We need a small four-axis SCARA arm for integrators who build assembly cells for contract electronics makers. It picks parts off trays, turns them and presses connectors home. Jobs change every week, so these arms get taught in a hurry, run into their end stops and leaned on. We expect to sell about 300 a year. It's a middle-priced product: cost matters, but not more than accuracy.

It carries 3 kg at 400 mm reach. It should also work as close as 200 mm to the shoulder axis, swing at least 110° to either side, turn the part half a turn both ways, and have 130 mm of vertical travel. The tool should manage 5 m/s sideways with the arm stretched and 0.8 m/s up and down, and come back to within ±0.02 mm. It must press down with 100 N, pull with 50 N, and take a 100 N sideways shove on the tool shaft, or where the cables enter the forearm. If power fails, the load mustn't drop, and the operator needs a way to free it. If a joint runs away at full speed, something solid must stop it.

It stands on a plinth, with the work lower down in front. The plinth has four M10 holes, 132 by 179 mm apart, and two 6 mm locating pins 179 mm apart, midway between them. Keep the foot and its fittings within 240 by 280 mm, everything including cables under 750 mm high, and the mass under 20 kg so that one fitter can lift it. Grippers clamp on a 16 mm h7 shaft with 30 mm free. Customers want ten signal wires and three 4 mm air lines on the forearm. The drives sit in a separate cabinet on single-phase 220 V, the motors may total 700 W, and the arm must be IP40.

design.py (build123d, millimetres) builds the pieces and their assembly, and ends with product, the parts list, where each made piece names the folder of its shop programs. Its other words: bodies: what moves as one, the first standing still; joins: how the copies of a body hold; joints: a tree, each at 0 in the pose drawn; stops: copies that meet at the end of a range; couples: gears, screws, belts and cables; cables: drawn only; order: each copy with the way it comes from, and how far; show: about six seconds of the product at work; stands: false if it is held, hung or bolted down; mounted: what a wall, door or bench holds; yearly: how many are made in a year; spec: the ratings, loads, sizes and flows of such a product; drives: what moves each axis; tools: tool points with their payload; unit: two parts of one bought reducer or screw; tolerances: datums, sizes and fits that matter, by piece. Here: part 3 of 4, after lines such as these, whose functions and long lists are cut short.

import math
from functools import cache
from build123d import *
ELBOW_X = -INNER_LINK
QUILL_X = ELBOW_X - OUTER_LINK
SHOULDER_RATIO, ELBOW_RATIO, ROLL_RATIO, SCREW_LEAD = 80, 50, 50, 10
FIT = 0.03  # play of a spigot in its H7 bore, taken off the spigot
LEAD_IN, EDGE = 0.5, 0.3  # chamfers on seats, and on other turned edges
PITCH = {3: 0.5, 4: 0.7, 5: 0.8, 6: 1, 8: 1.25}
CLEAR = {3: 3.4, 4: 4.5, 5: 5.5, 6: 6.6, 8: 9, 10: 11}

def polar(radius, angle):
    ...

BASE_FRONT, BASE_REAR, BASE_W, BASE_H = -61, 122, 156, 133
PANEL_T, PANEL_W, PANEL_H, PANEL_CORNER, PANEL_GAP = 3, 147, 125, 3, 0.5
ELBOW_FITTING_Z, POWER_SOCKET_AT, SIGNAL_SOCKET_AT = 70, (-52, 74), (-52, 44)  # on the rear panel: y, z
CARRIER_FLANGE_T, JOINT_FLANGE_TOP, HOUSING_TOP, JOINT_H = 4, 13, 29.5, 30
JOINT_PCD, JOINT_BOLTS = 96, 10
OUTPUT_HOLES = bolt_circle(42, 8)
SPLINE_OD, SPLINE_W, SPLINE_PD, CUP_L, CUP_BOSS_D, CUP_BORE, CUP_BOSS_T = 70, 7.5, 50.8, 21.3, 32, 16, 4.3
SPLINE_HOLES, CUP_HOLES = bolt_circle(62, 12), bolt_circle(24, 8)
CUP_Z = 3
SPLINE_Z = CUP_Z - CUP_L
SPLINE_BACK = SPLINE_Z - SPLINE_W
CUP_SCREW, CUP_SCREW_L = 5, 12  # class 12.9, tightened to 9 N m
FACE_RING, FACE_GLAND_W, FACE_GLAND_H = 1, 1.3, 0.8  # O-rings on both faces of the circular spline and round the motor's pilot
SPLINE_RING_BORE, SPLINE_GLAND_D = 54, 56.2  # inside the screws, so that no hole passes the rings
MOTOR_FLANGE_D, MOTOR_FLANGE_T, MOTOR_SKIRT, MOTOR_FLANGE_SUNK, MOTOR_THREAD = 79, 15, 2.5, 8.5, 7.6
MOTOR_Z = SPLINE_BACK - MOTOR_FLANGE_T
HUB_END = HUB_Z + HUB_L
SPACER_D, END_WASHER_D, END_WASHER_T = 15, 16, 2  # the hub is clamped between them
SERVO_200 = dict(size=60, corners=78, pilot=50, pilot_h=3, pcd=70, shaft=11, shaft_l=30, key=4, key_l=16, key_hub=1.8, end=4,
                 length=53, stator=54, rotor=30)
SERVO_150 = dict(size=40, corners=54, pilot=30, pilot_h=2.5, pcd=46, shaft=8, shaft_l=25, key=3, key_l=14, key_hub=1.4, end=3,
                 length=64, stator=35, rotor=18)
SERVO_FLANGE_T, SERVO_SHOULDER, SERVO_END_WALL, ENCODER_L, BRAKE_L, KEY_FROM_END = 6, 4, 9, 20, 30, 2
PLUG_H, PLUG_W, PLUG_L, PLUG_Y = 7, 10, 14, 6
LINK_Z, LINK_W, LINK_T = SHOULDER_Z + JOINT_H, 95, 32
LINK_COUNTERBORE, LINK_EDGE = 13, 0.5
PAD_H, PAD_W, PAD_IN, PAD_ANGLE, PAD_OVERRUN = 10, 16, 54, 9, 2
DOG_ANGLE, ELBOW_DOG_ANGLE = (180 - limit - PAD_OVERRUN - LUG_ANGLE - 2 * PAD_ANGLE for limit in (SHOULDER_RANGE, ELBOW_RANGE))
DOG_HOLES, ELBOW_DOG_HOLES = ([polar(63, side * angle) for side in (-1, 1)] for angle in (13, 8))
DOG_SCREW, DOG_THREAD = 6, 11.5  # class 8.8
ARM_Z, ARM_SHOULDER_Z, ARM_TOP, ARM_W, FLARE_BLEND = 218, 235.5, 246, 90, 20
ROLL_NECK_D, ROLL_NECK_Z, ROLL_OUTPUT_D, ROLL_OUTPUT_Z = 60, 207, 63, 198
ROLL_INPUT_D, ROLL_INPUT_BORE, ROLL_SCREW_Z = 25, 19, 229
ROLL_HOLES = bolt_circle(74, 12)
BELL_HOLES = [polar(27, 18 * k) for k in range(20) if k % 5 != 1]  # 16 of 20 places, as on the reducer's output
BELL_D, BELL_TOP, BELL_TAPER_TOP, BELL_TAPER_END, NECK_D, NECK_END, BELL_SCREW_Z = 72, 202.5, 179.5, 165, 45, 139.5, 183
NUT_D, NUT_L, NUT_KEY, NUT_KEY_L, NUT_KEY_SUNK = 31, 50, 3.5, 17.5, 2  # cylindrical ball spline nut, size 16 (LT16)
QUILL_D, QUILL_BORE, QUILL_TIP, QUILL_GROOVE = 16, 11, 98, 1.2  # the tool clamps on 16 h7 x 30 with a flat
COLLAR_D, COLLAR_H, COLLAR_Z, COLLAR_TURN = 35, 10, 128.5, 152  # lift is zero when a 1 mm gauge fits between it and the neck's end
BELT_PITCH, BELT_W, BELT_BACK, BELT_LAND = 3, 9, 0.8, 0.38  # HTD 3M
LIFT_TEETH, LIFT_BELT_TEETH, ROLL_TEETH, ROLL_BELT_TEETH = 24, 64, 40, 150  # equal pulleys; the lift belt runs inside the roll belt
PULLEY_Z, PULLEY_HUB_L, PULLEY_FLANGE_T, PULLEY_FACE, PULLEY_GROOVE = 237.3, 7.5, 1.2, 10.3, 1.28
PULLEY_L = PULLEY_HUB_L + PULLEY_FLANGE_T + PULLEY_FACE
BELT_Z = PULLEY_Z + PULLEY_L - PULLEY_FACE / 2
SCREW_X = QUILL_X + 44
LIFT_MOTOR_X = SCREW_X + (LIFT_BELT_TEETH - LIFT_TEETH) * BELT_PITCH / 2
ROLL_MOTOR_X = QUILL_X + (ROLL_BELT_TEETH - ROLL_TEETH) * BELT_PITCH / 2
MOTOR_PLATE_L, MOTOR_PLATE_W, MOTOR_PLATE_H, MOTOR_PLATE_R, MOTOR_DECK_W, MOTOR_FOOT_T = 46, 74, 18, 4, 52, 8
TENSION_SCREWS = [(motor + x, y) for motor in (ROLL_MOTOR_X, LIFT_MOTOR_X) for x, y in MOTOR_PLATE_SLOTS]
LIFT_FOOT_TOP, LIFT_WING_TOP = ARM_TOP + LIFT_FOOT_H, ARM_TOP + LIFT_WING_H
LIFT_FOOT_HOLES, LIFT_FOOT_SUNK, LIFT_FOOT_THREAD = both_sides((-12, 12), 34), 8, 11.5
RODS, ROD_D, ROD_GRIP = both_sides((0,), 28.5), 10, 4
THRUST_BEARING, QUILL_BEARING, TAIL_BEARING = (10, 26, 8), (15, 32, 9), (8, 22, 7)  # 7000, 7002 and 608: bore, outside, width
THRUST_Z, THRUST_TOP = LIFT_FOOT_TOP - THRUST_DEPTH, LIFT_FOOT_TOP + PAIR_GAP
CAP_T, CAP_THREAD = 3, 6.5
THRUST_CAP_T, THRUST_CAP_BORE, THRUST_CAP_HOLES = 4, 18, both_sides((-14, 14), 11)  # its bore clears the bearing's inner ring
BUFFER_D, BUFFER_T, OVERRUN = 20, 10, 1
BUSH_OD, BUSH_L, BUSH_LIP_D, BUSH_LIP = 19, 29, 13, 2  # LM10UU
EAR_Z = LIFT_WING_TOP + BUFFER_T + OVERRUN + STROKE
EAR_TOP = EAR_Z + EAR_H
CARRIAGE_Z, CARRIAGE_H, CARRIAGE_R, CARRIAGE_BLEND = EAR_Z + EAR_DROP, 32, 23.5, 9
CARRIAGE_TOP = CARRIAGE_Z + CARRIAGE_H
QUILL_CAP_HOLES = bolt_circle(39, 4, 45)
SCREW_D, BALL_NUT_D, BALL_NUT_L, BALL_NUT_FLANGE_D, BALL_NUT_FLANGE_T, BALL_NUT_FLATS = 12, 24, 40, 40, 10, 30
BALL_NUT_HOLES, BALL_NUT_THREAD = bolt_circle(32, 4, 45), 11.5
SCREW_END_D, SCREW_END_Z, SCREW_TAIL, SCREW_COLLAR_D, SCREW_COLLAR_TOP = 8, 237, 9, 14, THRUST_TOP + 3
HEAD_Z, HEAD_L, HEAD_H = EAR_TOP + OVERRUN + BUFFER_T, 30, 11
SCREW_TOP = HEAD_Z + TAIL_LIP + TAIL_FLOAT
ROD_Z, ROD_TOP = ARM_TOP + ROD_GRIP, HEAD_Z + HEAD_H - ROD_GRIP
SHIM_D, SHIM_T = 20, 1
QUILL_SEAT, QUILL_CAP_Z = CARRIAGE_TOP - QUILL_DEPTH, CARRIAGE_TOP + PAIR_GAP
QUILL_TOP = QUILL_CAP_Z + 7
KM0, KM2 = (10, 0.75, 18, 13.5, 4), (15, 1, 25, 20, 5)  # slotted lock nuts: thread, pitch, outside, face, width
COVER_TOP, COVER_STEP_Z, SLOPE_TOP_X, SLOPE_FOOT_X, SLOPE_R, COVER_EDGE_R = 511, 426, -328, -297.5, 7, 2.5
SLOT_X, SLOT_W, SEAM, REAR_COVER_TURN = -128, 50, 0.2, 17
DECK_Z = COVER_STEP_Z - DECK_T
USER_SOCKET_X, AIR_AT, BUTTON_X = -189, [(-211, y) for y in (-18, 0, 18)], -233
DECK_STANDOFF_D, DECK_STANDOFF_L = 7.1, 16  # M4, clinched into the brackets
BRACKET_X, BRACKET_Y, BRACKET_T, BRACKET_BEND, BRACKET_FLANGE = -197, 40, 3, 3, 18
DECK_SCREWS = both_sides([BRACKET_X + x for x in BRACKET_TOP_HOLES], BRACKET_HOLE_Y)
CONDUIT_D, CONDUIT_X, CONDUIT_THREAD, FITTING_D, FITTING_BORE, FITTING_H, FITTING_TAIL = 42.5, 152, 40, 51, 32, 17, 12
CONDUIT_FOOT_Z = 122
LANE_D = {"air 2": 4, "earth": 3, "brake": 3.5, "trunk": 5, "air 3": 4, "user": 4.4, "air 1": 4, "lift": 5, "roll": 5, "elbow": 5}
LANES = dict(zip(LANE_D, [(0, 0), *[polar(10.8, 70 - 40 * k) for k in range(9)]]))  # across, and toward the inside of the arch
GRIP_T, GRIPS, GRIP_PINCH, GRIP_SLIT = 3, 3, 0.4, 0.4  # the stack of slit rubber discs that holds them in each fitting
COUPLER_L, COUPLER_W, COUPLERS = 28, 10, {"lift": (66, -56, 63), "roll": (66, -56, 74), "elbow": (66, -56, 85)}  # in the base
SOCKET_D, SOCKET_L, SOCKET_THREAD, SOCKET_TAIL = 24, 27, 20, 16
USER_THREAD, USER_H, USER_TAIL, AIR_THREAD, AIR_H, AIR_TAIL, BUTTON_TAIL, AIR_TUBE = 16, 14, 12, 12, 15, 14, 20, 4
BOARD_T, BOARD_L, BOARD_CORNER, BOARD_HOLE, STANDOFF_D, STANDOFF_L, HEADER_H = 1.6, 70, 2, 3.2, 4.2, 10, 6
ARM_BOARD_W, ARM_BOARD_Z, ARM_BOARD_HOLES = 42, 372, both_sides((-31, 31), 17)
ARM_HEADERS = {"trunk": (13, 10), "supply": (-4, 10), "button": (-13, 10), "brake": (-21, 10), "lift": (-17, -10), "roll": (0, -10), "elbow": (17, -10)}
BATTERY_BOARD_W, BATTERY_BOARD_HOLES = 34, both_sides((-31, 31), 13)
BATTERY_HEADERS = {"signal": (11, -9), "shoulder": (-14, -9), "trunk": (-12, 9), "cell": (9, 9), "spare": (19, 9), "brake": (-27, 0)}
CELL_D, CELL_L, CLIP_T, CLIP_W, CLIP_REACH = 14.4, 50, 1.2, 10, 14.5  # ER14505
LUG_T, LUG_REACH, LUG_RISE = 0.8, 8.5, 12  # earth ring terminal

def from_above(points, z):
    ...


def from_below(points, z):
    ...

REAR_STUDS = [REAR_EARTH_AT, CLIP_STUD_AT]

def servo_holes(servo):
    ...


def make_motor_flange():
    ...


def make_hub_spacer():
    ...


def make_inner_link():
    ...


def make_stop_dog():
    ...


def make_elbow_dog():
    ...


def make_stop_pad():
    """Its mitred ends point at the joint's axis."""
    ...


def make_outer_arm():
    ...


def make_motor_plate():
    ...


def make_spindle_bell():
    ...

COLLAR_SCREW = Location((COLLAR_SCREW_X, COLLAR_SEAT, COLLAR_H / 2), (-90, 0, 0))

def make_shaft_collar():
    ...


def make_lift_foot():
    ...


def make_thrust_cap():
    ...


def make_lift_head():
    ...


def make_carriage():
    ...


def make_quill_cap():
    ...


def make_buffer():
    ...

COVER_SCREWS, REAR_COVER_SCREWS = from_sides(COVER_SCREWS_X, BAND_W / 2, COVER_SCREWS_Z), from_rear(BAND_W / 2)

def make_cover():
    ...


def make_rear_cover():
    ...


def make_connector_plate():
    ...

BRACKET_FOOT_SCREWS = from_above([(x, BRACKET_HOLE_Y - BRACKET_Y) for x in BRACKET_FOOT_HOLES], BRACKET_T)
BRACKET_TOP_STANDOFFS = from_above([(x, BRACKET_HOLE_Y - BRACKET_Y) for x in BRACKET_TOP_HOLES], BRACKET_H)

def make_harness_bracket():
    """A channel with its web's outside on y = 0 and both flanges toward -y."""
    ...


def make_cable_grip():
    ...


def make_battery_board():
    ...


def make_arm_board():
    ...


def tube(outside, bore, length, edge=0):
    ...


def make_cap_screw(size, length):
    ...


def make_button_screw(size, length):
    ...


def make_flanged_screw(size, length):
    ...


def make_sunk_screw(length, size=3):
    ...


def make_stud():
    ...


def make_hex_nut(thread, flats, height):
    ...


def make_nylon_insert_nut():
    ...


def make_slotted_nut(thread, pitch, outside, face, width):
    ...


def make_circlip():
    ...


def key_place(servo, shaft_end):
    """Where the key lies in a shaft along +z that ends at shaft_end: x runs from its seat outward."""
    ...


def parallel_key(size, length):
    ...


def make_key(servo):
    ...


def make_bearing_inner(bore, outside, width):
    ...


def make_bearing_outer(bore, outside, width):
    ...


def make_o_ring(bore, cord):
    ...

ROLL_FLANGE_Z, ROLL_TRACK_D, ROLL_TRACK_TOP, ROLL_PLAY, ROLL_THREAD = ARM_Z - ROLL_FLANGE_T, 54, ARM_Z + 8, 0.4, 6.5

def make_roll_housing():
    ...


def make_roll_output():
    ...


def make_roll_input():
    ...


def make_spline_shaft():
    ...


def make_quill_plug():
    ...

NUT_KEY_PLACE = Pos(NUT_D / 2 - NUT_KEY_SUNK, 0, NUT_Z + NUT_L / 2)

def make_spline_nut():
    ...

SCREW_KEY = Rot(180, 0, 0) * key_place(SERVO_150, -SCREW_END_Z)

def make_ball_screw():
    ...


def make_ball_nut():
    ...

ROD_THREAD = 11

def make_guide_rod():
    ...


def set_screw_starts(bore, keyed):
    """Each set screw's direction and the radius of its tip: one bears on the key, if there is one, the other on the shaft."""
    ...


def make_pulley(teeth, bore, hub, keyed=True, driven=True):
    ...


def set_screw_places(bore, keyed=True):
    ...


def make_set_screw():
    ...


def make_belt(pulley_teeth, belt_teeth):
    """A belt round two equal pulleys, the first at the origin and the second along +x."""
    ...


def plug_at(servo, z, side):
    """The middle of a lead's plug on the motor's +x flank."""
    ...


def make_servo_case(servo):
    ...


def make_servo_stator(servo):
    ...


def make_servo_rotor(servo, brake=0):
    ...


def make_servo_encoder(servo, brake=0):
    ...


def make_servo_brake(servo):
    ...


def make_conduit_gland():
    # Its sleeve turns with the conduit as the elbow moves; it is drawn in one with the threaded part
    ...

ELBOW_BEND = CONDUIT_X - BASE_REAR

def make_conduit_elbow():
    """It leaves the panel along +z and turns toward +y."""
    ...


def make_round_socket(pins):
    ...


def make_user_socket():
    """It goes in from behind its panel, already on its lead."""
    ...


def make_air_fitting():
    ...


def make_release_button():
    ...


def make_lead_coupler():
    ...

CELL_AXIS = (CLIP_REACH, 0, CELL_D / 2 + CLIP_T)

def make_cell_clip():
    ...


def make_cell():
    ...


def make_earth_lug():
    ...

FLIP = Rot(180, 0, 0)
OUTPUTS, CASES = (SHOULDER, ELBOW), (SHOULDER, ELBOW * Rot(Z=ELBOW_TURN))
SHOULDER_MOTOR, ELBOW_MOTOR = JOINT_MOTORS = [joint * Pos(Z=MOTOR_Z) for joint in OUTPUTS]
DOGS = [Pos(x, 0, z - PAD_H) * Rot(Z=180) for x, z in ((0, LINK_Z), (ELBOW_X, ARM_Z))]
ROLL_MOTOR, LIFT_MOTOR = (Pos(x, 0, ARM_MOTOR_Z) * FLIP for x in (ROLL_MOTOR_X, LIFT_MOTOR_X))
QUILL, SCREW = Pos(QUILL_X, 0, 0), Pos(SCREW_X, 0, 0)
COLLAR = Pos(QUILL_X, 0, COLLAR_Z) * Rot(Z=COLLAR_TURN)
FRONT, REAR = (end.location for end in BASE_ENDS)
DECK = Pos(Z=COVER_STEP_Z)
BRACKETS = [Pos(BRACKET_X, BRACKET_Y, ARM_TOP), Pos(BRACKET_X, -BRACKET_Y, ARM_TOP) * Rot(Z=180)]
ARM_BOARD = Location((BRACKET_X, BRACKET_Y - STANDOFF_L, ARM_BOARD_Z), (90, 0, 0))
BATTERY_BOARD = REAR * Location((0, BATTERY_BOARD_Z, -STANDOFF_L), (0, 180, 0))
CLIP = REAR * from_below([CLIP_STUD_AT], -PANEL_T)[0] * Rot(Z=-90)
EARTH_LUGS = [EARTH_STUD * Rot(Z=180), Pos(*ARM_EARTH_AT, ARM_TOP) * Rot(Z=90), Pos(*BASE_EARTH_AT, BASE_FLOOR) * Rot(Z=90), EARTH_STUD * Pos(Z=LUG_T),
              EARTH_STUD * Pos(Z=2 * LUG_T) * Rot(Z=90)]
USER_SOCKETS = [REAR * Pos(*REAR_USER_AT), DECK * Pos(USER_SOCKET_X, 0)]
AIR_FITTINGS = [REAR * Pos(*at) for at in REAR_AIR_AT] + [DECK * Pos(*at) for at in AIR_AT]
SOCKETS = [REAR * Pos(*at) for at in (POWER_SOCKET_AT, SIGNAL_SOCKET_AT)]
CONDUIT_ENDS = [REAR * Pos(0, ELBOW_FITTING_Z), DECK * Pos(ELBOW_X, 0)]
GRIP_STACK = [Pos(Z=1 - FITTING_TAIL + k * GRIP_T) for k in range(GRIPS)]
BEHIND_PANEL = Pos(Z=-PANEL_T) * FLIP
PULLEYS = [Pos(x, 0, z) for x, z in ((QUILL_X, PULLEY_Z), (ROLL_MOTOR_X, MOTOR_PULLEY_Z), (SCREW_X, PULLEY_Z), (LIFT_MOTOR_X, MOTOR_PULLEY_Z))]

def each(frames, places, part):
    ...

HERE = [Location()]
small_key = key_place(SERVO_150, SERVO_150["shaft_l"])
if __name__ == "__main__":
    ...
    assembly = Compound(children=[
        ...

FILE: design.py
        *each(OUTPUTS, from_below(CUP_HOLES, CUP_Z - CUP_BOSS_T), make_cap_screw(CUP_SCREW, CUP_SCREW_L)),  # Cup screw
        *each(CASES, [Pos(Z=SPLINE_Z + FACE_GLAND_H / 2), Pos(Z=SPLINE_BACK - FACE_GLAND_H / 2)], make_o_ring(SPLINE_RING_BORE, FACE_RING)),  # Spline O-ring
        *each(JOINT_MOTORS, [Pos(Z=FACE_GLAND_H / 2)], make_o_ring(SERVO_200["pilot"], FACE_RING)),  # Pilot O-ring
        *each(CASES, HERE, make_motor_flange()),  # Motor flange
        *each(CASES, from_below(SPLINE_HOLES, MOTOR_Z + MOTOR_FLANGE_SUNK), make_cap_screw(3, 20)),  # Spline screw
        *each(OUTPUTS, HERE, make_hub_spacer()),  # Hub spacer
        *each(OUTPUTS, [Pos(Z=HUB_END)], tube(END_WASHER_D, CLEAR[4], END_WASHER_T)),  # End washer
        *each(OUTPUTS, [Pos(Z=HUB_END + END_WASHER_T)], make_button_screw(4, 10)),  # End screw
        # motors
        *each(JOINT_MOTORS, HERE, make_servo_case(SERVO_200)),  # Joint motor case
        *each(JOINT_MOTORS, HERE, make_servo_stator(SERVO_200)),  # Joint motor stator
        *each(JOINT_MOTORS, HERE, make_servo_rotor(SERVO_200)),  # Joint motor rotor
        *each(JOINT_MOTORS, HERE, make_servo_encoder(SERVO_200)),  # Joint motor encoder
        *each(JOINT_MOTORS, [key_place(SERVO_200, SERVO_200["shaft_l"])], make_key(SERVO_200)),  # Joint key
        ROLL_MOTOR * make_servo_case(SERVO_150),  # Roll motor case-1
        ROLL_MOTOR * make_servo_stator(SERVO_150),  # Roll motor stator-1
        ROLL_MOTOR * make_servo_rotor(SERVO_150),  # Roll motor rotor-1
        ROLL_MOTOR * make_servo_encoder(SERVO_150),  # Roll motor encoder-1
        LIFT_MOTOR * make_servo_case(SERVO_150),  # Lift motor case-1
        LIFT_MOTOR * make_servo_stator(SERVO_150),  # Lift motor stator-1
        LIFT_MOTOR * make_servo_rotor(SERVO_150, BRAKE_L),  # Lift motor rotor-1
        LIFT_MOTOR * make_servo_brake(SERVO_150),  # Lift motor brake-1
        LIFT_MOTOR * make_servo_encoder(SERVO_150, BRAKE_L),  # Lift motor encoder-1
        *each(HERE, [ROLL_MOTOR * small_key, LIFT_MOTOR * small_key, SCREW * SCREW_KEY], make_key(SERVO_150)),  # Small key
        *each(JOINT_MOTORS, from_below(servo_holes(SERVO_200), -SERVO_FLANGE_T), make_cap_screw(4, 12)),  # Joint motor screw
        *each([ROLL_MOTOR, LIFT_MOTOR], from_below(servo_holes(SERVO_150), -SERVO_FLANGE_T), make_cap_screw(4, 12)),  # Belt motor screw
        # links
        Pos(Z=LINK_Z) * make_inner_link(),  # Inner link-1
        *each(OUTPUTS, from_above(OUTPUT_HOLES, JOINT_H + LINK_T - LINK_COUNTERBORE), make_cap_screw(8, 25)),  # Link screw
        DOGS[0] * make_stop_dog(),  # Stop dog-1
        DOGS[1] * make_elbow_dog(),  # Elbow dog-1
        *each(DOGS[:1], [Rot(Z=side * (DOG_ANGLE + PAD_ANGLE)) for side in (-1, 1)], make_stop_pad()),  # Stop pad
        *each(DOGS[1:], [Rot(Z=side * (ELBOW_DOG_ANGLE + PAD_ANGLE)) for side in (-1, 1)], make_stop_pad()),  # Stop pad
        *each(DOGS[:1], from_below(DOG_HOLES, 0), make_sunk_screw(20, DOG_SCREW)),  # Stop screw
        *each(DOGS[1:], from_below(ELBOW_DOG_HOLES, 0), make_sunk_screw(20, DOG_SCREW)),  # Stop screw
        Location() * make_outer_arm(),  # Outer arm-1
        # roll axis
        QUILL * make_roll_housing(),  # Roll reducer housing-1
        QUILL * make_roll_output(),  # Roll reducer output-1
        QUILL * make_roll_input(),  # Roll reducer input-1
        *each([QUILL], from_above(ROLL_HOLES, ROLL_SCREW_Z), make_cap_screw(3, 16)),  # Roll reducer screw
        QUILL * make_spindle_bell(),  # Spindle bell-1
        *each([QUILL], from_below(BELL_HOLES, BELL_SCREW_Z), make_cap_screw(3, 20)),  # Bell screw
        QUILL * make_spline_nut(),  # Ball spline nut-1
        QUILL * make_spline_shaft(),  # Ball spline shaft-1
        QUILL * Pos(Z=QUILL_TOP) * make_quill_plug(),  # Quill plug-1
        QUILL * NUT_KEY_PLACE * parallel_key(NUT_KEY, NUT_KEY_L),  # Spline nut key-1
        COLLAR * make_shaft_collar(),  # Shaft collar-1
        COLLAR * COLLAR_SCREW * make_cap_screw(4, 12),  # Collar screw-1
        # belt drives
        PULLEYS[0] * make_pulley(ROLL_TEETH, ROLL_INPUT_D, 34, keyed=False),  # Reducer pulley-1
        PULLEYS[1] * make_pulley(ROLL_TEETH, SERVO_150["shaft"], 20, driven=False),  # Roll motor pulley-1
        PULLEYS[2] * make_pulley(LIFT_TEETH, SCREW_END_D, 18),  # Lift pulley-1
        PULLEYS[3] * make_pulley(LIFT_TEETH, SERVO_150["shaft"], 18, driven=False),  # Lift motor pulley-1
        *each(PULLEYS[:1], set_screw_places(ROLL_INPUT_D, keyed=False), make_set_screw()),  # Set screw
        *each(PULLEYS[1:], set_screw_places(SERVO_150["shaft"]), make_set_screw()),  # Set screw
        Pos(QUILL_X, 0, BELT_Z - BELT_W / 2) * make_belt(ROLL_TEETH, ROLL_BELT_TEETH),  # Roll belt-1
        Pos(SCREW_X, 0, BELT_Z - BELT_W / 2) * make_belt(LIFT_TEETH, LIFT_BELT_TEETH),  # Lift belt-1
        *each(HERE, from_above([(ROLL_MOTOR_X, 0), (LIFT_MOTOR_X, 0)], ARM_TOP), make_motor_plate()),  # Motor plate
        *each(HERE, from_above(TENSION_SCREWS, ARM_TOP + MOTOR_FOOT_T), make_flanged_screw(4, 16)),  # Tension screw
        # lift axis
        SCREW * Pos(Z=ARM_TOP) * make_lift_foot(),  # Lift foot-1

        *each([SCREW], from_below(LIFT_FOOT_HOLES, ARM_Z + LIFT_FOOT_SUNK), make_cap_screw(4, 30)),  # Foot screw
        *each([SCREW], [Pos(Z=THRUST_Z + k * THRUST_BEARING[2]) for k in range(2)], make_bearing_outer(*THRUST_BEARING)),  # Thrust bearing outer ring
        *each([SCREW], [Pos(Z=THRUST_Z + k * THRUST_BEARING[2]) for k in range(2)], make_bearing_inner(*THRUST_BEARING)),  # Thrust bearing inner ring
        SCREW * Pos(Z=THRUST_TOP) * make_thrust_cap(),  # Thrust cap-1
        *each([SCREW], from_above(THRUST_CAP_HOLES, THRUST_TOP + THRUST_CAP_T), make_button_screw(3, 10)),  # Thrust cap screw
        SCREW * Pos(Z=THRUST_Z) * FLIP * make_slotted_nut(*KM0),  # Screw lock nut-1
        SCREW * make_ball_screw(),  # Ball screw-1
        SCREW * Pos(Z=CARRIAGE_TOP) * make_ball_nut(),  # Ball nut-1
        *each([SCREW], from_above(BALL_NUT_HOLES, CARRIAGE_TOP + BALL_NUT_FLANGE_T), make_cap_screw(4, 20)),  # Ball nut screw
        *each([SCREW], from_above(RODS, 0), make_guide_rod()),  # Guide rod
        *each([SCREW], from_below(RODS, ROD_Z - ROD_GRIP) + from_above(RODS, ROD_TOP + ROD_GRIP), make_sunk_screw(12, 4)),  # Rod screw
        *each([SCREW], from_above(RODS, LIFT_WING_TOP) + from_above(RODS, HEAD_Z - BUFFER_T), make_buffer()),  # Buffer
        SCREW * Pos(Z=CARRIAGE_Z) * make_carriage(),  # Carriage-1
        *each([SCREW], from_above(RODS, EAR_TOP - BUSH_L) + from_above(RODS, EAR_Z + BUSH_LIP), tube(BUSH_OD - FIT, ROD_D, BUSH_L, LEAD_IN)),  # Ball bush
        SCREW * Pos(Z=HEAD_Z) * make_lift_head(),  # Lift head-1
        SCREW * Pos(Z=SCREW_TOP) * make_bearing_outer(*TAIL_BEARING),  # Tail bearing outer ring-1
        SCREW * Pos(Z=SCREW_TOP) * make_bearing_inner(*TAIL_BEARING),  # Tail bearing inner ring-1
        SCREW * Pos(Z=SCREW_TOP + TAIL_BEARING[2]) * make_circlip(),  # Circlip-1
        QUILL * Pos(Z=QUILL_SEAT - SHIM_T) * tube(SHIM_D, QUILL_BEARING[0] + 0.05, SHIM_T),  # Quill shim-1
        *each([QUILL], [Pos(Z=QUILL_SEAT + k * QUILL_BEARING[2]) for k in range(2)], make_bearing_outer(*QUILL_BEARING)),  # Quill bearing outer ring
        *each([QUILL], [Pos(Z=QUILL_SEAT + k * QUILL_BEARING[2]) for k in range(2)], make_bearing_inner(*QUILL_BEARING)),  # Quill bearing inner ring
        QUILL * Pos(Z=QUILL_CAP_Z) * make_quill_cap(),  # Quill cap-1
        *each([QUILL], from_above(QUILL_CAP_HOLES, QUILL_CAP_Z + CAP_T), make_cap_screw(3, 8)),  # Quill cap screw
        QUILL * Pos(Z=QUILL_CAP_Z) * make_slotted_nut(*KM2),  # Quill lock nut-1
        # cover and harness
        Location() * make_cover(),  # Cover-1
        Location() * make_rear_cover(),  # Rear cover-1
        *each(HERE, COVER_SCREWS + REAR_COVER_SCREWS, make_flanged_screw(3, 8)),  # Cover screw
        *each(BRACKETS, HERE, make_harness_bracket()),  # Harness bracket
        *each(BRACKETS, BRACKET_FOOT_SCREWS, make_cap_screw(4, 10)),  # Bracket screw
        *each(BRACKETS, [place * Pos(Z=-BRACKET_T) for place in BRACKET_TOP_STANDOFFS], tube(DECK_STANDOFF_D, 4, DECK_STANDOFF_L)),  # Plate standoff
        Pos(Z=DECK_Z) * make_connector_plate(),  # Connector plate-1
        *each([DECK], from_above(DECK_SCREWS, 0), make_button_screw(4, 10)),  # Plate screw
        CONDUIT_ENDS[0] * make_conduit_elbow(),  # Conduit elbow-1
        CONDUIT_ENDS[1] * make_conduit_gland(),  # Conduit gland-1
        *each(CONDUIT_ENDS, [BEHIND_PANEL], make_hex_nut(CONDUIT_THREAD, 46, 5)),  # Conduit nut
        *each(CONDUIT_ENDS[:1], GRIP_STACK, make_cable_grip()),  # Cable grip
        *each(CONDUIT_ENDS[1:], [place * Pos(Z=GRIP_T) * Rot(Z=90) * FLIP for place in GRIP_STACK], make_cable_grip()),  # Cable grip
        SOCKETS[0] * make_round_socket(17),  # Power socket-1
        SOCKETS[1] * make_round_socket(15),  # Signal socket-1
        *each(SOCKETS, [BEHIND_PANEL], make_hex_nut(SOCKET_THREAD, 24, 3)),  # Socket nut
        *each(HERE, [Pos(at) for at in COUPLERS.values()], make_lead_coupler()),  # Lead coupler
        *each(USER_SOCKETS, HERE, make_user_socket()),  # User socket
        *each(USER_SOCKETS, [Rot(Z=30)], make_hex_nut(USER_THREAD, 19, 2.5)),  # User socket nut
        *each(AIR_FITTINGS, HERE, make_air_fitting()),  # Air fitting
        DECK * Pos(BUTTON_X, 0) * make_release_button(),  # Brake release button-1
        *each([*AIR_FITTINGS, DECK * Pos(BUTTON_X, 0)], [BEHIND_PANEL], make_hex_nut(AIR_THREAD, 14, 2.5)),  # Fitting nut
        BATTERY_BOARD * make_battery_board(),  # Battery board-1
        ARM_BOARD * make_arm_board(),  # Arm board-1
        *each([BATTERY_BOARD], from_above(BATTERY_BOARD_HOLES, -STANDOFF_L), tube(STANDOFF_D, 3, STANDOFF_L)),  # Standoff
        *each([ARM_BOARD], from_above(ARM_BOARD_HOLES, -STANDOFF_L), tube(STANDOFF_D, 3, STANDOFF_L)),  # Standoff
        *each([BATTERY_BOARD], from_above(BATTERY_BOARD_HOLES, BOARD_T), make_button_screw(3, 10)),  # Board screw
        *each([ARM_BOARD], from_above(ARM_BOARD_HOLES, BOARD_T), make_button_screw(3, 10)),  # Board screw
        CLIP * make_cell_clip(),  # Cell clip-1
        CLIP * Location(CELL_AXIS, (90, 0, 0)) * make_cell(),  # Encoder cell-1
        *each(EARTH_LUGS, HERE, make_earth_lug()),  # Earth lug
        *each(EARTH_LUGS[1:3], [Pos(Z=LUG_T)], make_button_screw(4, 6)),  # Earth screw
        *each([REAR], from_below(REAR_STUDS, 0), make_stud()),  # Panel stud
        *each([EARTH_LUGS[4] * Pos(Z=LUG_T), CLIP * Pos(Z=2 * CLIP_T)], HERE, make_nylon_insert_nut()),  # Stud nut
    ])


# ================================================================ the product
def made(material, finish):
    return {"material": material, "finish": finish}


def bought(name, finish=None, material=None, grams=None, threads=None, **more):
    entry = {"bought": name, "finish": finish, "material": material, "grams": grams, "threads": threads, **more}
    return {key: value for key, value in entry.items() if value is not None}


def thread(male, d, start, end, pitch=None, at=((0, 0),)):
    return [{"male": male, "d": d, "pitch": pitch or PITCH[d], "from": [x, y, start], "to": [x, y, end]} for x, y in at]


def pulley_threads(bore, hub, keyed=True):
    return [{"male": False, "d": 3, "pitch": PITCH[3], "from": [*polar(start, turn), PULLEY_HUB_L / 2], "to": [*polar(hub / 2, turn), PULLEY_HUB_L / 2]}
            for turn, start in set_screw_starts(bore, keyed)]


def servo_pieces(piece, name, servo, grams):
    end = servo["shaft_l"]
    return {f"{piece} case": bought(name, "dark grey paint", "aluminium", grams[0]),
            f"{piece} stator": bought(name, "copper", "steel", grams[1]),
            f"{piece} rotor": bought(name, "bright steel", "steel", grams[2], thread(False, servo["end"], end, end - 2.5 * servo["end"])),
            f"{piece} encoder": bought(name, "black plastic", "PBT-GF30", grams[3])}


def strain_wave_pieces(joint, name):
    return {f"{joint} circular spline": bought(name, "grey steel", "cast iron", 130),
            f"{joint} flexspline": bought(name, "bright steel", "alloy steel", 56),
            f"{joint} wave generator": bought(name, "bright steel", "bearing steel", 94)}


def bearing_pieces(piece, name, outer, inner):
    return {f"{piece} outer ring": bought(name, "ground steel", "bearing steel", outer), f"{piece} inner ring": bought(name, "ground steel", "bearing steel", inner)}


def flanged_screw(size, length, finish, more=""):
    return bought(f"flanged button head socket screw ISO 7380-2 M{size} x {length}{more}", finish, "steel", threads=thread(True, size, 0, -length))


def lock_nut(size, pitch, flats, height, finish="nickel", material="brass"):
    return bought(f"hex lock nut M{size}x{pitch}, {flats} across flats, {height} high", finish, material, threads=thread(False, size, 0, height, pitch))


WHITE, ALUMINIUM, SHEET = "#f1f1ef paint", "aluminium 6061-T6", "aluminium 5052-H32"
STEEL, ALLOY, MILD, STAINLESS = "steel C45", "alloy steel 42CrMo4", "mild steel S235", "stainless steel 303"
MADE = {
    "Base body": made("aluminium 6063-T6", WHITE), "Front panel": made(SHEET, WHITE), "Rear panel": made(SHEET, WHITE),
    "Stop block": made(ALUMINIUM, WHITE), "Inner link": made(ALUMINIUM, WHITE), "Outer arm": made(ALUMINIUM, WHITE),
    "Cover": made("PC-ABS", "#f1f1ef plastic"), "Rear cover": made("PC-ABS", "#f1f1ef plastic"), "Connector plate": made(SHEET, WHITE),
    "Shoulder housing": made(STEEL, "blackened steel"), "Elbow housing": made(STEEL, "blackened steel"),
    "Spline carrier": made(ALUMINIUM, "black anodised"), "Output flange": made(ALLOY, "bright steel"),
    "Bearing clamp": made(STEEL, "blackened steel"), "Motor flange": made(ALUMINIUM, "aluminium"), "Hub spacer": made(STEEL, "blackened steel"),
    "Stop dog": made(ALUMINIUM, "black anodised"), "Elbow dog": made(ALUMINIUM, "black anodised"), "Stop pad": made("TPU", "black rubber"),
    "Spindle bell": made(STAINLESS, "stainless steel"), "Shaft collar": made(STAINLESS, "stainless steel"),
    "Motor plate": made(ALUMINIUM, "aluminium"), "Lift foot": made(ALUMINIUM, "aluminium"), "Thrust cap": made(STEEL, "blackened steel"),
    "Lift head": made(ALUMINIUM, "aluminium"), "Carriage": made(ALUMINIUM, "aluminium"), "Quill cap": made(STEEL, "blackened steel"),
    "Buffer": made("rubber NBR", "black rubber"), "Cable grip": made("rubber NBR", "black rubber"), "Harness bracket": made(MILD, "zinc steel"),
    "Battery board": made("FR4", "green"), "Arm board": made("FR4", "green"),
}
# Screws that hold metal, and both slotted nuts, go in with threadlocker. Those of the two bearing caps get 0.6 N m, those of the bearing clamps 1 N m.
# The cover screws go in dry, at 0.3 N m: threadlocker would craze the PC-ABS.
BLACK_SCREWS = {
    "Block screw": "M5x12", "Shoulder bolt": "M5x25", "Elbow bolt": "M5x16", "Cup screw": f"M{CUP_SCREW}x{CUP_SCREW_L}", "Spline screw": "M3x20",
    "Joint motor screw": "M4x12", "Belt motor screw": "M4x12", "Roll reducer screw": "M3x16",
    "Collar screw": "M4x12", "Foot screw": "M4x30", "Ball nut screw": "M4x20", "Quill cap screw": "M3x8", "Bracket screw": "M4x10",
}
BRIGHT_SCREWS = {
    "Link screw": "ISO4762 M8x25", "Bell screw": "ISO4762 M3x20", "Panel screw": "ISO10642 M3x8", "Clamp screw": "ISO10642 M3x12",
    "Carrier screw": "ISO10642 M3x8", "Stop screw": "ISO10642 M6x20", "Rod screw": "ISO10642 M4x12", "Thrust cap screw": "ISO7380 M3x10",
    "End screw": "ISO7380 M4x10", "Plate screw": "ISO7380 M4x10", "Board screw": "ISO7380 M3x10",
    "Earth screw": "ISO7380 M4x6", "Set screw": "ISO4026 M3x4",
}
LIFT_SERVO = "AC servo motor 40 mm, 220 V 150 W, 0.48 N m at 3000 rpm, 6000 rpm at most, 24 V spring brake, 17-bit absolute encoder"
ROLL_UNIT = f"strain wave reducer, size 17 hollow-shaft unit with flange 80 and output 63, {ROLL_RATIO} to 1, 16 N m"
BALL_SPLINE = f"ball spline 16, hollow, {QUILL_TOP - QUILL_TIP:.0f} long, with keyed cylindrical nut {NUT_D} x {NUT_L}, 31 N m"
BALL_SCREW = f"ball screw and nut 12 x {SCREW_LEAD}, thread {SCREW_TOP - SCREW_COLLAR_TOP:.0f} long, 3.8 kN, ground C5, preloaded nut with end return, for 6000 rpm"
BOUGHT = {
    **{piece: bought(f"ISO4762 {size}", "blackened steel") for piece, size in BLACK_SCREWS.items()},
    **{piece: bought(name, "zinc steel") for piece, name in BRIGHT_SCREWS.items()},
    "Tension screw": flanged_screw(4, 16, "blackened steel"), "Cover screw": flanged_screw(3, 8, "zinc steel", ", with nylon locking patch"),
    **servo_pieces("Joint motor", "AC servo motor 60 mm, 220 V 200 W, 0.64 N m at 3000 rpm, 6000 rpm at most, shaft seal, 17-bit absolute encoder", SERVO_200, (220, 340, 180, 60)),
    **servo_pieces("Roll motor", "AC servo motor 40 mm, 220 V 150 W, 0.48 N m at 3000 rpm, 6000 rpm at most, 17-bit absolute encoder", SERVO_150, (130, 230, 110, 30)),
    **servo_pieces("Lift motor", LIFT_SERVO, SERVO_150, (130, 230, 130, 30)),
    "Lift motor brake": bought(LIFT_SERVO, "grey steel", "steel", 200),
    **strain_wave_pieces("Shoulder", f"strain wave reducer, size 20 cup set with Oldham hub, bore 11, {SHOULDER_RATIO} to 1, 34 N m"),
    **strain_wave_pieces("Elbow", f"strain wave reducer, size 20 cup set with Oldham hub, bore 11, {ELBOW_RATIO} to 1, 25 N m"),
    "Roll reducer housing": bought(ROLL_UNIT, "blackened steel", "alloy steel", 300, thread(False, 3, ARM_Z, ROLL_FLANGE_Z, at=ROLL_HOLES)),
    "Roll reducer output": bought(ROLL_UNIT, "bright steel", "bearing steel", 370, thread(False, 3, ROLL_OUTPUT_Z, ROLL_OUTPUT_Z + ROLL_THREAD, at=BELL_HOLES)),
    "Roll reducer input": bought(ROLL_UNIT, "bright steel", "alloy steel", 120),
    **bearing_pieces("Crossed roller", "crossed roller bearing 50 x 80 x 13, split outer ring, 20.9 kN, preloaded (clearance -0.008 to 0)", 157, 113),
    **bearing_pieces("Thrust bearing", "angular contact ball bearing 7000, 10 x 26 x 8, sealed, matched in pairs face to face, light preload", 13, 6),
    **bearing_pieces("Quill bearing", "angular contact ball bearing 7002, 15 x 32 x 9, sealed, matched in pairs back to back, light preload", 20, 10),
    **bearing_pieces("Tail bearing", "BEARING 608", 8, 4),
    "Lip seal": bought("rotary shaft seal 60 x 72 x 7, type A, nbr", "black rubber", "rubber", 16),
    "Housing O-ring": bought("ORING 80x1.5"), "Spline O-ring": bought("ORING 54x1"),
    "Pilot O-ring": bought("ORING 50x1"),
    "Output dowel": bought("ISO2338 5x12"), "Block dowel": bought("ISO2338 5x12"), "Joint dowel": bought("ISO2338 4x14"),
    "Cup dowel": bought("slotted spring pin ISO 8752 3 x 8, heavy duty, 6.32 kN", "oiled spring steel", "spring steel", flexible=True),
    "Joint key": bought("parallel key DIN 6885 A 4 x 4 x 16", "bright steel", "steel"), "Small key": bought("parallel key DIN 6885 A 3 x 3 x 14", "bright steel", "steel"),
    "Spline nut key": bought("key 3.5 x 3.5 x 17.5, supplied with the ball spline's nut", "bright steel", "steel"),
    "End washer": bought("shaft end washer 4.5 x 16 x 2", "blackened steel", "steel"),
    "Ball spline shaft": bought(BALL_SPLINE, "bright steel", "bearing steel", 300, thread(True, KM2[0], QUILL_CAP_Z - 1, QUILL_TOP, KM2[1])),
    "Quill plug": bought("ribbed plug for a bore of 11", "black plastic", "polyethylene"),
    "Ball spline nut": bought(BALL_SPLINE, "bright steel", "bearing steel", 180),
    "Ball screw": bought(BALL_SCREW, "bright steel", "bearing steel", 203,
                         thread(True, SCREW_D, SCREW_COLLAR_TOP, SCREW_TOP, SCREW_LEAD) + thread(True, KM0[0], PULLEY_Z + PULLEY_L, THRUST_Z + 1, KM0[1])),
    "Ball nut": bought(BALL_SCREW, "grey steel", "bearing steel", 137, thread(False, SCREW_D, BALL_NUT_FLANGE_T - BALL_NUT_L, BALL_NUT_FLANGE_T, SCREW_LEAD)),
    "Screw lock nut": bought("slotted lock nut KM0, M10x0.75", "blackened steel", "steel", threads=thread(False, KM0[0], 0, KM0[4], KM0[1])),
    "Quill lock nut": bought("slotted lock nut KM2, M15x1", "blackened steel", "steel", threads=thread(False, KM2[0], 0, KM2[4], KM2[1])),
    "Quill shim": bought("shim ring 15 x 20 x 1", "bright steel", "spring steel"), "Circlip": bought("external circlip DIN 471 8 x 0.8", "blackened steel", "spring steel", flexible=True),
    "Guide rod": bought(f"hardened and ground guide shaft 10 g6 x {ROD_TOP - ROD_Z}, both ends tapped M4", "chrome", "bearing steel", 153,
                        thread(False, 4, ROD_Z, ROD_Z + ROD_THREAD) + thread(False, 4, ROD_TOP, ROD_TOP - ROD_THREAD)),
    "Ball bush": bought("linear ball bush 10 x 19 x 29, standard, 372 N", "bright steel", "bearing steel", 30),
    "Reducer pulley": bought("timing pulley HTD 3M, 40 teeth, 9 mm belt, one flange at the hub, bore 25", "aluminium", "aluminium 6061", threads=pulley_threads(ROLL_INPUT_D, 34, keyed=False)),
    "Roll motor pulley": bought("timing pulley HTD 3M, 40 teeth, 9 mm belt, one flange away from the hub, bore 8, keyway", "aluminium", "aluminium 6061", threads=pulley_threads(SERVO_150["shaft"], 20)),
    "Lift pulley": bought("timing pulley HTD 3M, 24 teeth, 9 mm belt, one flange at the hub, bore 8, keyway", "aluminium", "aluminium 6061", threads=pulley_threads(SCREW_END_D, 18)),
    "Lift motor pulley": bought("timing pulley HTD 3M, 24 teeth, 9 mm belt, one flange away from the hub, bore 8, keyway", "aluminium", "aluminium 6061",
                                threads=pulley_threads(SERVO_150["shaft"], 18)),
    **{piece: bought(f"timing belt round-tooth 3 mm, 9 wide, endless, {teeth * BELT_PITCH} long, {teeth} teeth", "black rubber", "rubber", flexible=True)
       for piece, teeth in (("Roll belt", ROLL_BELT_TEETH), ("Lift belt", LIFT_BELT_TEETH))},
    "Conduit elbow": bought("conduit elbow fitting 90 degrees, M40x1.5, for conduit 42.5", "black plastic", "PA6", threads=thread(True, CONDUIT_THREAD, 0, -FITTING_TAIL, 1.5)),
    "Conduit gland": bought("swivel conduit gland M40x1.5, for conduit 42.5", "black plastic", "PA6", threads=thread(True, CONDUIT_THREAD, 0, -FITTING_TAIL, 1.5)),
    "Conduit nut": lock_nut(CONDUIT_THREAD, 1.5, 46, 5, "black plastic", "PA6"),
    "Power socket": bought("circular connector M20, panel socket, 17 pins with leading earth, 400 V 5 A", "black plastic", "PA6", 30, thread(True, SOCKET_THREAD, 0, -10, 1.5)),
    "Signal socket": bought("circular connector M20, panel socket, 15 pins, 60 V 3 A", "black plastic", "PA6", 28, thread(True, SOCKET_THREAD, 0, -10, 1.5)),
    "Socket nut": lock_nut(SOCKET_THREAD, 1.5, 24, 3),
    "Lead coupler": bought("in-line plug and socket, 4 poles, keyed and latched, 600 V 9 A", "white plastic", "PA6", 5),
    "User socket": bought("aviation connector, 16 mm panel socket for rear mounting, 10 pins, 125 V 3 A", "nickel", "zinc", 10, thread(True, USER_THREAD, -PANEL_T, USER_H, 1)),
    "User socket nut": lock_nut(USER_THREAD, 1, 19, 2.5),
    "Air fitting": bought("bulkhead push-in fitting for 4 mm tube, M12x1", "brass", "brass", 14, thread(True, AIR_THREAD, 0, -11, 1)),
    "Brake release button": bought("momentary push button M12x1, flat head, one make contact, 125 V 2 A", "stainless steel", "stainless steel", 8, thread(True, AIR_THREAD, 0, -13, 1)),
    "Fitting nut": lock_nut(AIR_THREAD, 1, 14, 2.5),
    "Standoff": bought("STANDOFF M3x10"), "Plate standoff": bought("STANDOFF M4x16"), "Panel stud": bought("STUD M4x12"), "Stud nut": bought("ISO10511 M4"),
    "Cell clip": bought("nylon P-clip 14", "white plastic", "PA6"),
    "Encoder cell": bought("primary lithium cell ER14505, 3.6 V 2.6 Ah, with lead and plug", "#5b3f94 plastic", "steel", 19),
    "Earth lug": bought("crimp ring terminal M4, bent 90 degrees, 1.5-2.5 mm2", "tin", "copper"),
}


def copies(piece, count, group=0):
    """The names of count copies of a piece; group picks the first, second or a later lot of that size."""
    return [f"{piece}-{group * count + k + 1}" for k in range(count)]


def one(*pieces, copy=1):
    return [f"{piece}-{copy}" for piece in pieces]


def motor(piece, copy=1):
    return one(f"{piece} case", f"{piece} stator", f"{piece} encoder", copy=copy)


JOINTS = ("Shoulder", "Elbow")


def case_copies(j):
    """What is fast to the housing of the shoulder (0) or the elbow (1)."""
    return [*one(f"{JOINTS[j]} housing", f"{JOINTS[j]} circular spline"), *copies(f"{JOINTS[j]} bolt", JOINT_BOLTS), *motor("Joint motor", j + 1),
            *one("Lip seal", "Crossed roller outer ring", "Housing O-ring", "Spline carrier", "Motor flange", "Pilot O-ring", "Joint dowel", copy=j + 1),
            *copies("Spline O-ring", 2, j), *copies("Carrier screw", 5, j), *copies("Spline screw", 12, j), *copies("Joint motor screw", 4, j)]


def output_copies(j):
    return [*one("Crossed roller inner ring", "Output flange", "Output dowel", "Bearing clamp", copy=j + 1), f"{JOINTS[j]} flexspline-1",
            *copies("Clamp screw", 8, j), *copies("Cup dowel", 2, j), *copies("Cup screw", 8, j), *copies("Link screw", 8, j)]


def input_copies(j):
    return [f"{JOINTS[j]} wave generator-1", *one("Joint motor rotor", "Joint key", "Hub spacer", "End washer", "End screw", copy=j + 1)]


BODIES = {
    "base": ["Base body-1"],
    "shoulder rotor": input_copies(0),
    "inner link": ["Inner link-1", *output_copies(0), *output_copies(1), "Stop dog-1", *copies("Stop pad", 2), *copies("Stop screw", 2), "Stop block-2", *copies("Block screw", 2, 1),
                   *copies("Block dowel", 2, 1)],
    "outer arm": [
        *one("Outer arm", "Elbow dog", "Roll reducer housing", "Roll belt", "Lift belt", "Lift foot", "Thrust cap", "Lift head",
             "Tail bearing outer ring", "Lift motor brake", "Cover", "Rear cover", "Connector plate", "Conduit gland", "Brake release button", "Arm board"),
        *one("Conduit nut", "User socket", "User socket nut", "Earth lug", copy=2), "Earth screw-1", *copies("Cable grip", GRIPS, 1), *copies("Plate standoff", 4),
        *case_copies(1), *motor("Roll motor"), *motor("Lift motor"), *copies("Belt motor screw", 8), *copies("Roll reducer screw", 12),
        *copies("Motor plate", 2), *copies("Tension screw", 8), *copies("Foot screw", 4), *copies("Stop pad", 2, 1), *copies("Stop screw", 2, 1),
        *copies("Thrust bearing outer ring", 2), *copies("Thrust cap screw", 4), *copies("Guide rod", 2), *copies("Rod screw", 4), *copies("Buffer", 4),
        *copies("Cover screw", 8), *copies("Harness bracket", 2), *copies("Bracket screw", 4), *copies("Plate screw", 4), *copies("Air fitting", 3, 1),
        *copies("Fitting nut", 7)[3:], *copies("Standoff", 4, 1), *copies("Board screw", 4, 1)],
    "elbow rotor": input_copies(1),
    "carriage": [*one("Carriage", "Ball nut", "Quill cap"), *copies("Ball nut screw", 4), *copies("Ball bush", 4), *copies("Quill bearing outer ring", 2), *copies("Quill cap screw", 4)],
    "ball screw": [*one("Ball screw", "Screw lock nut", "Lift pulley", "Tail bearing inner ring", "Circlip"), "Small key-3", *copies("Thrust bearing inner ring", 2), *copies("Set screw", 2, 2)],
    "lift rotor": ["Lift motor rotor-1", "Small key-2", "Lift motor pulley-1", *copies("Set screw", 2, 3)],
    "spindle": [*one("Roll reducer output", "Spindle bell", "Ball spline nut", "Spline nut key"), *copies("Bell screw", 16)],
    "quill": [*one("Ball spline shaft", "Shaft collar", "Collar screw", "Quill shim", "Quill lock nut", "Quill plug"), *copies("Quill bearing inner ring", 2)],
    "roll input": ["Roll reducer input-1", "Reducer pulley-1", *copies("Set screw", 2)],
    "roll rotor": ["Roll motor rotor-1", "Small key-1", "Roll motor pulley-1", *copies("Set screw", 2, 1)],
}

ABOVE, BELOW, AHEAD, BEHIND, LEFT, RIGHT = [0, 0, 1], [0, 0, -1], [-1, 0, 0], [1, 0, 0], [0, -1, 0], [0, 1, 0]


def put(names, way=None, travel=40):
    step = {"put": [names] if isinstance(names, str) else names}
    return {**step, "from": way, "travel": travel} if way else step


def group(name, *steps):
    return {"group": name, "steps": list(steps)}


def pulley_steps(pulley, number, way):
    first, second = copies("Set screw", 2, number)
    return [put(pulley, way), put(first, BEHIND, 15), put(second, RIGHT, 15)]


def joint_steps(j):
    """The shoulder (0) or the elbow (1) is built on the bench, and closed by its motor.

    The cup's screws draw it evenly down over its spring pins, whose slots lie in the line of the load.
    The spline's and the motor's screws are tightened crosswise while the input turns slowly, so that the set centres itself.
    """
    name, n = JOINTS[j], j + 1
    out, back = (ABOVE, BELOW) if j == 0 else (BELOW, ABOVE)
    first_ring, second_ring = copies("Spline O-ring", 2, j)
    return [
        group(f"{name} motor", put([*motor("Joint motor", n), f"Joint motor rotor-{n}"]), put(f"Pilot O-ring-{n}", out), put(f"Hub spacer-{n}", out),
              put(f"Joint key-{n}", BEHIND, 15), put(f"{name} wave generator-1", out), put(f"End washer-{n}", out, 15), put(f"End screw-{n}", out, 20)),
        group(f"{name} joint", put(f"{name} housing-1"), put(f"Lip seal-{n}", back), put(one("Crossed roller outer ring", "Crossed roller inner ring", copy=n), back),
              put(f"Output flange-{n}", out), put(f"Output dowel-{n}", out, 15), put(copies("Cup dowel", 2, j), back, 15),
              put(f"Bearing clamp-{n}", back, 20), put(copies("Clamp screw", 8, j), back, 20),
              put(f"Housing O-ring-{n}", back, 15), put(f"Spline carrier-{n}", back, 20), put(copies("Carrier screw", 5, j), back),
              put(f"{name} flexspline-1", back), put(copies("Cup screw", 8, j), back),
              put(first_ring, back, 15), put(f"{name} circular spline-1", back, 20), put(second_ring, back, 15),
              put(f"Motor flange-{n}", back, 20), put(copies("Spline screw", 12, j), back), put(f"@{name} motor", back), put(copies("Joint motor screw", 4, j), back, 100))]


def belt_motor_steps(name, parts, key, pulley, number, plate):
    return group(name, put(parts), put(key, BEHIND, 15), put(f"Motor plate-{plate + 1}", BELOW), put(copies("Belt motor screw", 4, plate), ABOVE, 130),
                 *pulley_steps(pulley, number, BELOW))


def bearing(piece, copy=1):
    return one(f"{piece} outer ring", f"{piece} inner ring", copy=copy)


# The leads are made and tested on the bench. They pass the conduit and its fittings one at a time with their plugs on,
# and the slit grips are then closed round them and pushed home.
ORDER = [
    *joint_steps(0), *joint_steps(1),
    group("roll reducer", put(one("Roll reducer housing", "Roll reducer output", "Roll reducer input")), *pulley_steps("Reducer pulley-1", 0, ABOVE)),
    group("spline", put(one("Ball spline nut", "Ball spline shaft")), put("Spline nut key-1", BEHIND, 15)),
    group("spindle", put("Spindle bell-1"), put("@spline", ABOVE, 110)),
    group("elbow dog", put("Elbow dog-1"), put("Stop pad-3", RIGHT, 20), put("Stop pad-4", LEFT, 20)),
    belt_motor_steps("roll motor", [*motor("Roll motor"), "Roll motor rotor-1"], "Small key-1", "Roll motor pulley-1", 1, 0),
    belt_motor_steps("lift motor", [*motor("Lift motor"), *one("Lift motor rotor", "Lift motor brake")], "Small key-2", "Lift motor pulley-1", 3, 1),
    group("carriage", put("Carriage-1"), put(copies("Ball bush", 2, 1), ABOVE, 70), put(copies("Ball bush", 2), ABOVE)),
    group("lift", put("Lift foot-1"), put(bearing("Thrust bearing"), ABOVE), put(bearing("Thrust bearing", 2), ABOVE), put("Thrust cap-1", ABOVE),
          put(copies("Thrust cap screw", 4), ABOVE), put(copies("Guide rod", 2), ABOVE), put(copies("Rod screw", 2), BELOW), put(copies("Buffer", 2), ABOVE, 250),
          put("@carriage", ABOVE, 90), put(one("Ball screw", "Ball nut"), ABOVE, 275), put(copies("Ball nut screw", 4), ABOVE, 50), put("Screw lock nut-1", BELOW),
          put("Small key-3", BEHIND, 25), put("Lift belt-1", BELOW), *pulley_steps("Lift pulley-1", 2, BELOW), put(copies("Buffer", 2, 1), ABOVE), put("Lift head-1", ABOVE),
          put(copies("Rod screw", 2, 1), ABOVE), put(bearing("Tail bearing"), ABOVE, 20), put("Circlip-1", ABOVE, 15)),
    group("board bracket", put("Harness bracket-1"), put(copies("Plate standoff", 2), BELOW, 20), put(copies("Standoff", 4, 1), RIGHT, 20)),
    group("plain bracket", put("Harness bracket-2"), put(copies("Plate standoff", 2, 1), BELOW, 20)),
    group("connector plate", put("Connector plate-1"), put(["Conduit gland-1", "Brake release button-1", *copies("Air fitting", 3, 1)], ABOVE),
          put("Conduit nut-2", BELOW), put("User socket-2", BELOW), put("User socket nut-2", ABOVE), put(copies("Fitting nut", 7)[3:], BELOW),
          *[put(grip, BELOW) for grip in copies("Cable grip", GRIPS, 1)[::-1]]),
    group("cell", put("Encoder cell-1"), put("Cell clip-1", RIGHT)),
    group("rear panel", put("Rear panel-1"), put([*copies("Standoff", 4), *copies("Panel stud", 2)], BEHIND, 20),
          put([*one("Conduit elbow", "Power socket", "Signal socket"), *copies("Air fitting", 3)], BEHIND), put("Conduit nut-1", AHEAD),
          put("User socket-1", AHEAD), put("User socket nut-1", BEHIND), put([*copies("Socket nut", 2), *copies("Fitting nut", 3)], AHEAD),
          *[put(grip, AHEAD) for grip in copies("Cable grip", GRIPS)[::-1]], put("Battery board-1", AHEAD), put(copies("Board screw", 4), AHEAD),
          put("@cell", AHEAD), put("Earth lug-1", AHEAD), put("Earth lug-4", AHEAD), put("Earth lug-5", AHEAD), put(copies("Stud nut", 2), AHEAD), put(copies("Lead coupler", 3), AHEAD)),
    group("outer arm", put("Outer arm-1"), put("Joint dowel-2", BELOW),
          put("@Elbow joint", BELOW, 130), put(copies("Elbow bolt", JOINT_BOLTS), BELOW), put("@elbow dog", BELOW), put(copies("Stop screw", 2, 1), BELOW),
          put("@roll reducer", BELOW, 60), put(copies("Roll reducer screw", 12), ABOVE),
          put("@spindle", BELOW, 300), put(copies("Bell screw", 16), BELOW, 70), put("Shaft collar-1", BELOW, 50), put("Collar screw-1", [*polar(1, COLLAR_TURN + 90), 0], 25),
          put("Quill shim-1", ABOVE), put("Earth lug-2", ABOVE), put("Earth screw-1", ABOVE),
          put("Roll belt-1", ABOVE, 250), put("@roll motor", ABOVE), put(copies("Tension screw", 4), ABOVE, 110),
          put("@lift", ABOVE, 250), put(bearing("Quill bearing"), ABOVE), put(bearing("Quill bearing", 2), ABOVE), put("Quill lock nut-1", ABOVE), put("Quill cap-1", ABOVE),
          put(copies("Quill cap screw", 4), ABOVE), put("Quill plug-1", ABOVE), put(copies("Foot screw", 4), BELOW, 140),
          put("@lift motor", ABOVE), put(copies("Tension screw", 4, 1), ABOVE, 270),
          put("@board bracket", RIGHT), put(copies("Bracket screw", 2), ABOVE, 190), put("Arm board-1", LEFT), put(copies("Board screw", 4, 1), LEFT),
          put("@plain bracket", LEFT), put(copies("Bracket screw", 2, 1), ABOVE, 190), put("@connector plate", ABOVE), put(copies("Plate screw", 4), ABOVE)),
    group("stop dog", put("Stop dog-1"), put("Stop pad-1", RIGHT, 20), put("Stop pad-2", LEFT, 20)),
    group("inner link", put("Inner link-1"), put("@stop dog", BELOW), put(copies("Stop screw", 2), BELOW), put(copies("Block dowel", 2, 1), ABOVE, 20),
          put("Stop block-2", ABOVE), put(copies("Block screw", 2, 1), ABOVE)),
    put("Base body-1"), put(["Joint dowel-1", *copies("Block dowel", 2)], ABOVE, 20), put("Earth lug-3", AHEAD, 80), put("Earth screw-2", ABOVE, 140),
    put("@Shoulder joint", ABOVE, 140), put(copies("Shoulder bolt", JOINT_BOLTS), ABOVE), put("Stop block-1", ABOVE), put(copies("Block screw", 2), ABOVE),
    put("@inner link", ABOVE), put(copies("Link screw", 8), ABOVE, 50), put("@outer arm", ABOVE, 60), put(copies("Link screw", 8, 1), BELOW, 50),
    put("@rear panel", BEHIND, 80), put(copies("Panel screw", 4, 1), BEHIND), put("Front panel-1", AHEAD), put(copies("Panel screw", 4), AHEAD),
    put("Rear cover-1", BEHIND), *[put(screw, [*polar(1, side * REAR_COVER_TURN), 0]) for screw, side in zip(copies("Cover screw", 2, 3), (-1, 1))],
    {"put": ["Cover-1"], "path": [[0, 0, 280], [-120, 0, 0]]}, put(copies("Cover screw", 6)[::2], LEFT), put(copies("Cover screw", 6)[1::2], RIGHT),
]

# The conduit's centre line from the rear panel to the cover: body, x, z and its heading in x and z.
CONDUIT = [("base", CONDUIT_X, CONDUIT_FOOT_Z - 14, 0, 1), ("base", 151, 258, -0.04, 1), ("base", 135, 389, -0.2, 1), ("base", 82, 536, -0.58, 1),
           ("inner link", 4, 616, -1, 0.62), ("inner link", -57, 634, -1, 0), ("inner link", -124, 601, -0.75, -1), ("inner link", ELBOW_X - 1, 522, 0, -1),
           ("outer arm", ELBOW_X, COVER_STEP_Z + 5, 0, -1)]


def through_conduit(lane):
    y, inward = LANES[lane]
    way = [("base", BASE_REAR - FITTING_TAIL - 5, ELBOW_FITTING_Z, 1, 0), ("base", BASE_REAR, ELBOW_FITTING_Z, 1, 0), ("base", CONDUIT_X, ELBOW_FITTING_Z + ELBOW_BEND, 0, 1),
           *CONDUIT[1:], ("outer arm", ELBOW_X, COVER_STEP_Z - FITTING_TAIL, 0, -1)]
    return [[body, [x - inward * dz / math.hypot(dx, dz), y, z + inward * dx / math.hypot(dx, dz)], [dx, 0, dz]] for body, x, z, dx, dz in way]


def point(frame, *at):
    return list((frame * Pos(*at)).position)


def in_base(at, heading):
    return ["base", list(at), heading]


def in_arm(at, heading):
    return ["outer arm", list(at), heading]


def cable(d, finish, *way):
    return {"d": d, "finish": finish, "through": list(way)}


def lead(frame, servo, encoder=False, brake=0):
    """Where a lead meets its plug on a motor: on the plug's rear end in the arm, on its flank in the base."""
    middle = plug_at(servo, -servo["length"] - (brake + ENCODER_L if encoder else 0), -1 if encoder else 1)
    return point(frame, *(middle + ((PLUG_H / 2, 0, 0) if frame is SHOULDER_MOTOR else (0, 0, -PLUG_L / 2))))


def arm_header(name):
    return point(ARM_BOARD, *ARM_HEADERS[name], BOARD_T + HEADER_H)


def battery_header(name):
    return point(BATTERY_BOARD, *BATTERY_HEADERS[name], BOARD_T + HEADER_H)


def power_pin(y, z):
    return in_base(point(SOCKETS[0], y, z, -SOCKET_TAIL), AHEAD)

def air_tube(lane, rear, top, front, low):
    """front, low: how far its loops reach in the base and in the arm."""
    y, inward = LANES[lane]
    start, end = point(AIR_FITTINGS[rear], 0, 0, -AIR_TAIL), point(AIR_FITTINGS[top], 0, 0, -AIR_TAIL)
    across = Vector(end[0] - ELBOW_X - inward, end[1] - y)
    bend = 4 * AIR_TUBE * across.normalized()
    lows = [in_arm(at, list(across)) for at in (Vector(ELBOW_X + inward, y, low) + bend, Vector(*end[:2], low) - bend)]
    return cable(AIR_TUBE, "blue plastic", in_base(start, AHEAD), in_base((front, (start[1] + y) / 2, (start[2] + ELBOW_FITTING_Z + inward) / 2), [0, y - start[1], ELBOW_FITTING_Z + inward - start[2]]),
                 *through_conduit(lane), *lows, in_arm(end, ABOVE))


def coupler(axis, side):
    """The end of a coupler that looks toward the power socket (1), or away from it (-1)."""
    x, y, z = COUPLERS[axis]
    return in_base((x + side * COUPLER_L / 2, y, z), AHEAD)


def motor_lead(axis, *way):
    """From its coupler it turns round behind the shoulder's motor and runs up the conduit."""
    (x, y, z), (across, inward), bend = COUPLERS[axis], LANES[axis], 3.2 * LANE_D[axis]
    turn, level = x - COUPLER_L / 2, ELBOW_FITTING_Z + inward
    return cable(LANE_D[axis], POWER, coupler(axis, -1), in_base((turn - bend, y + bend, z), RIGHT), in_base((turn - bend, across - bend, z), RIGHT),
                 in_base((turn, across, z), BEHIND), in_base((turn + 2 * bend, across, level), BEHIND), *through_conduit(axis), *way)


def lug(number, heading):
    return point(EARTH_LUGS[number], LUG_REACH, 0, LUG_RISE), heading


POWER, SIGNAL, EARTH, ENCODER_LEAD = "orange rubber", "grey rubber", "#9bb52a plastic", 3.5
BRAKE_PLUG = point(LIFT_MOTOR * Rot(Z=-90), *(plug_at(SERVO_150, -SERVO_150["length"] - BRAKE_L, 1) - (0, 0, PLUG_L / 2)))
ELBOW_PLUG, ROLL_PLUG, LIFT_PLUG = lead(ELBOW_MOTOR, SERVO_200), lead(ROLL_MOTOR, SERVO_150), lead(LIFT_MOTOR, SERVO_150)
# Rails, all from the control cabinet except the cell. The power socket carries nothing but motor cores and earth, the signal socket nothing above 24 V.
#   motor phases, 220 V, from four servo drives, on 16 pins of the power socket (three phases and an earth core each): shoulder and elbow
#     1.6 A rated and 4.9 A peak, lift and roll 1.5 and 4.5 A; the shoulder's lead is 4 x 0.75 mm2, the three through the conduit 4 x 0.5 mm2, each on a coupler
#   24 V, 0.3 A, on 3 pins of the signal socket, by the battery board and the brake lead to the arm board: the lift drive's brake output
#     (a relay contact with no diode across it), or the release button, opens the brake; a 24 V, 1.2 Ah battery in the cabinet backs up the button's pin alone
#   5 V, 0.6 A, on 2 pins of the signal socket, by the battery board: the shoulder's encoder directly, the other three by the trunk and the arm board;
#     each encoder has its own RS-485 pair to its drive (8 pins), and the screens run through every plug (1 pin) and are earthed at both boards
#   3.6 V, 0.2 mA, from the cell on the rear panel, through diode, fuse and resistor on the battery board: it keeps the encoders' turn counts
#   protective earth, on the power socket's leading pin: to the rear panel's stud, and from there to the base's lug and to the outer arm's lug;
#     each wire has a lug of its own, and the coat is masked under each lug, and under the brackets and standoffs that bond the connector plate and the boards
# The fuses of the mains and of both low-voltage rails are in the cabinet.
# The three leads that tie the rear panel to the base lie in loops, so that the panel comes out with all of them plugged.
# The two-channel emergency stop is in the cabinet, of category 1: the drives brake all four axes, the lift's brake closes, and then the torque is cut.
# If the mains fails, the brake closes in 20 ms and the drives short the motors' phases.
CABLES = [
    cable(CONDUIT_D, "#1c1c1c plastic", *[[body, [x, 0, z], [dx, 0, dz]] for body, x, z, dx, dz in CONDUIT]),
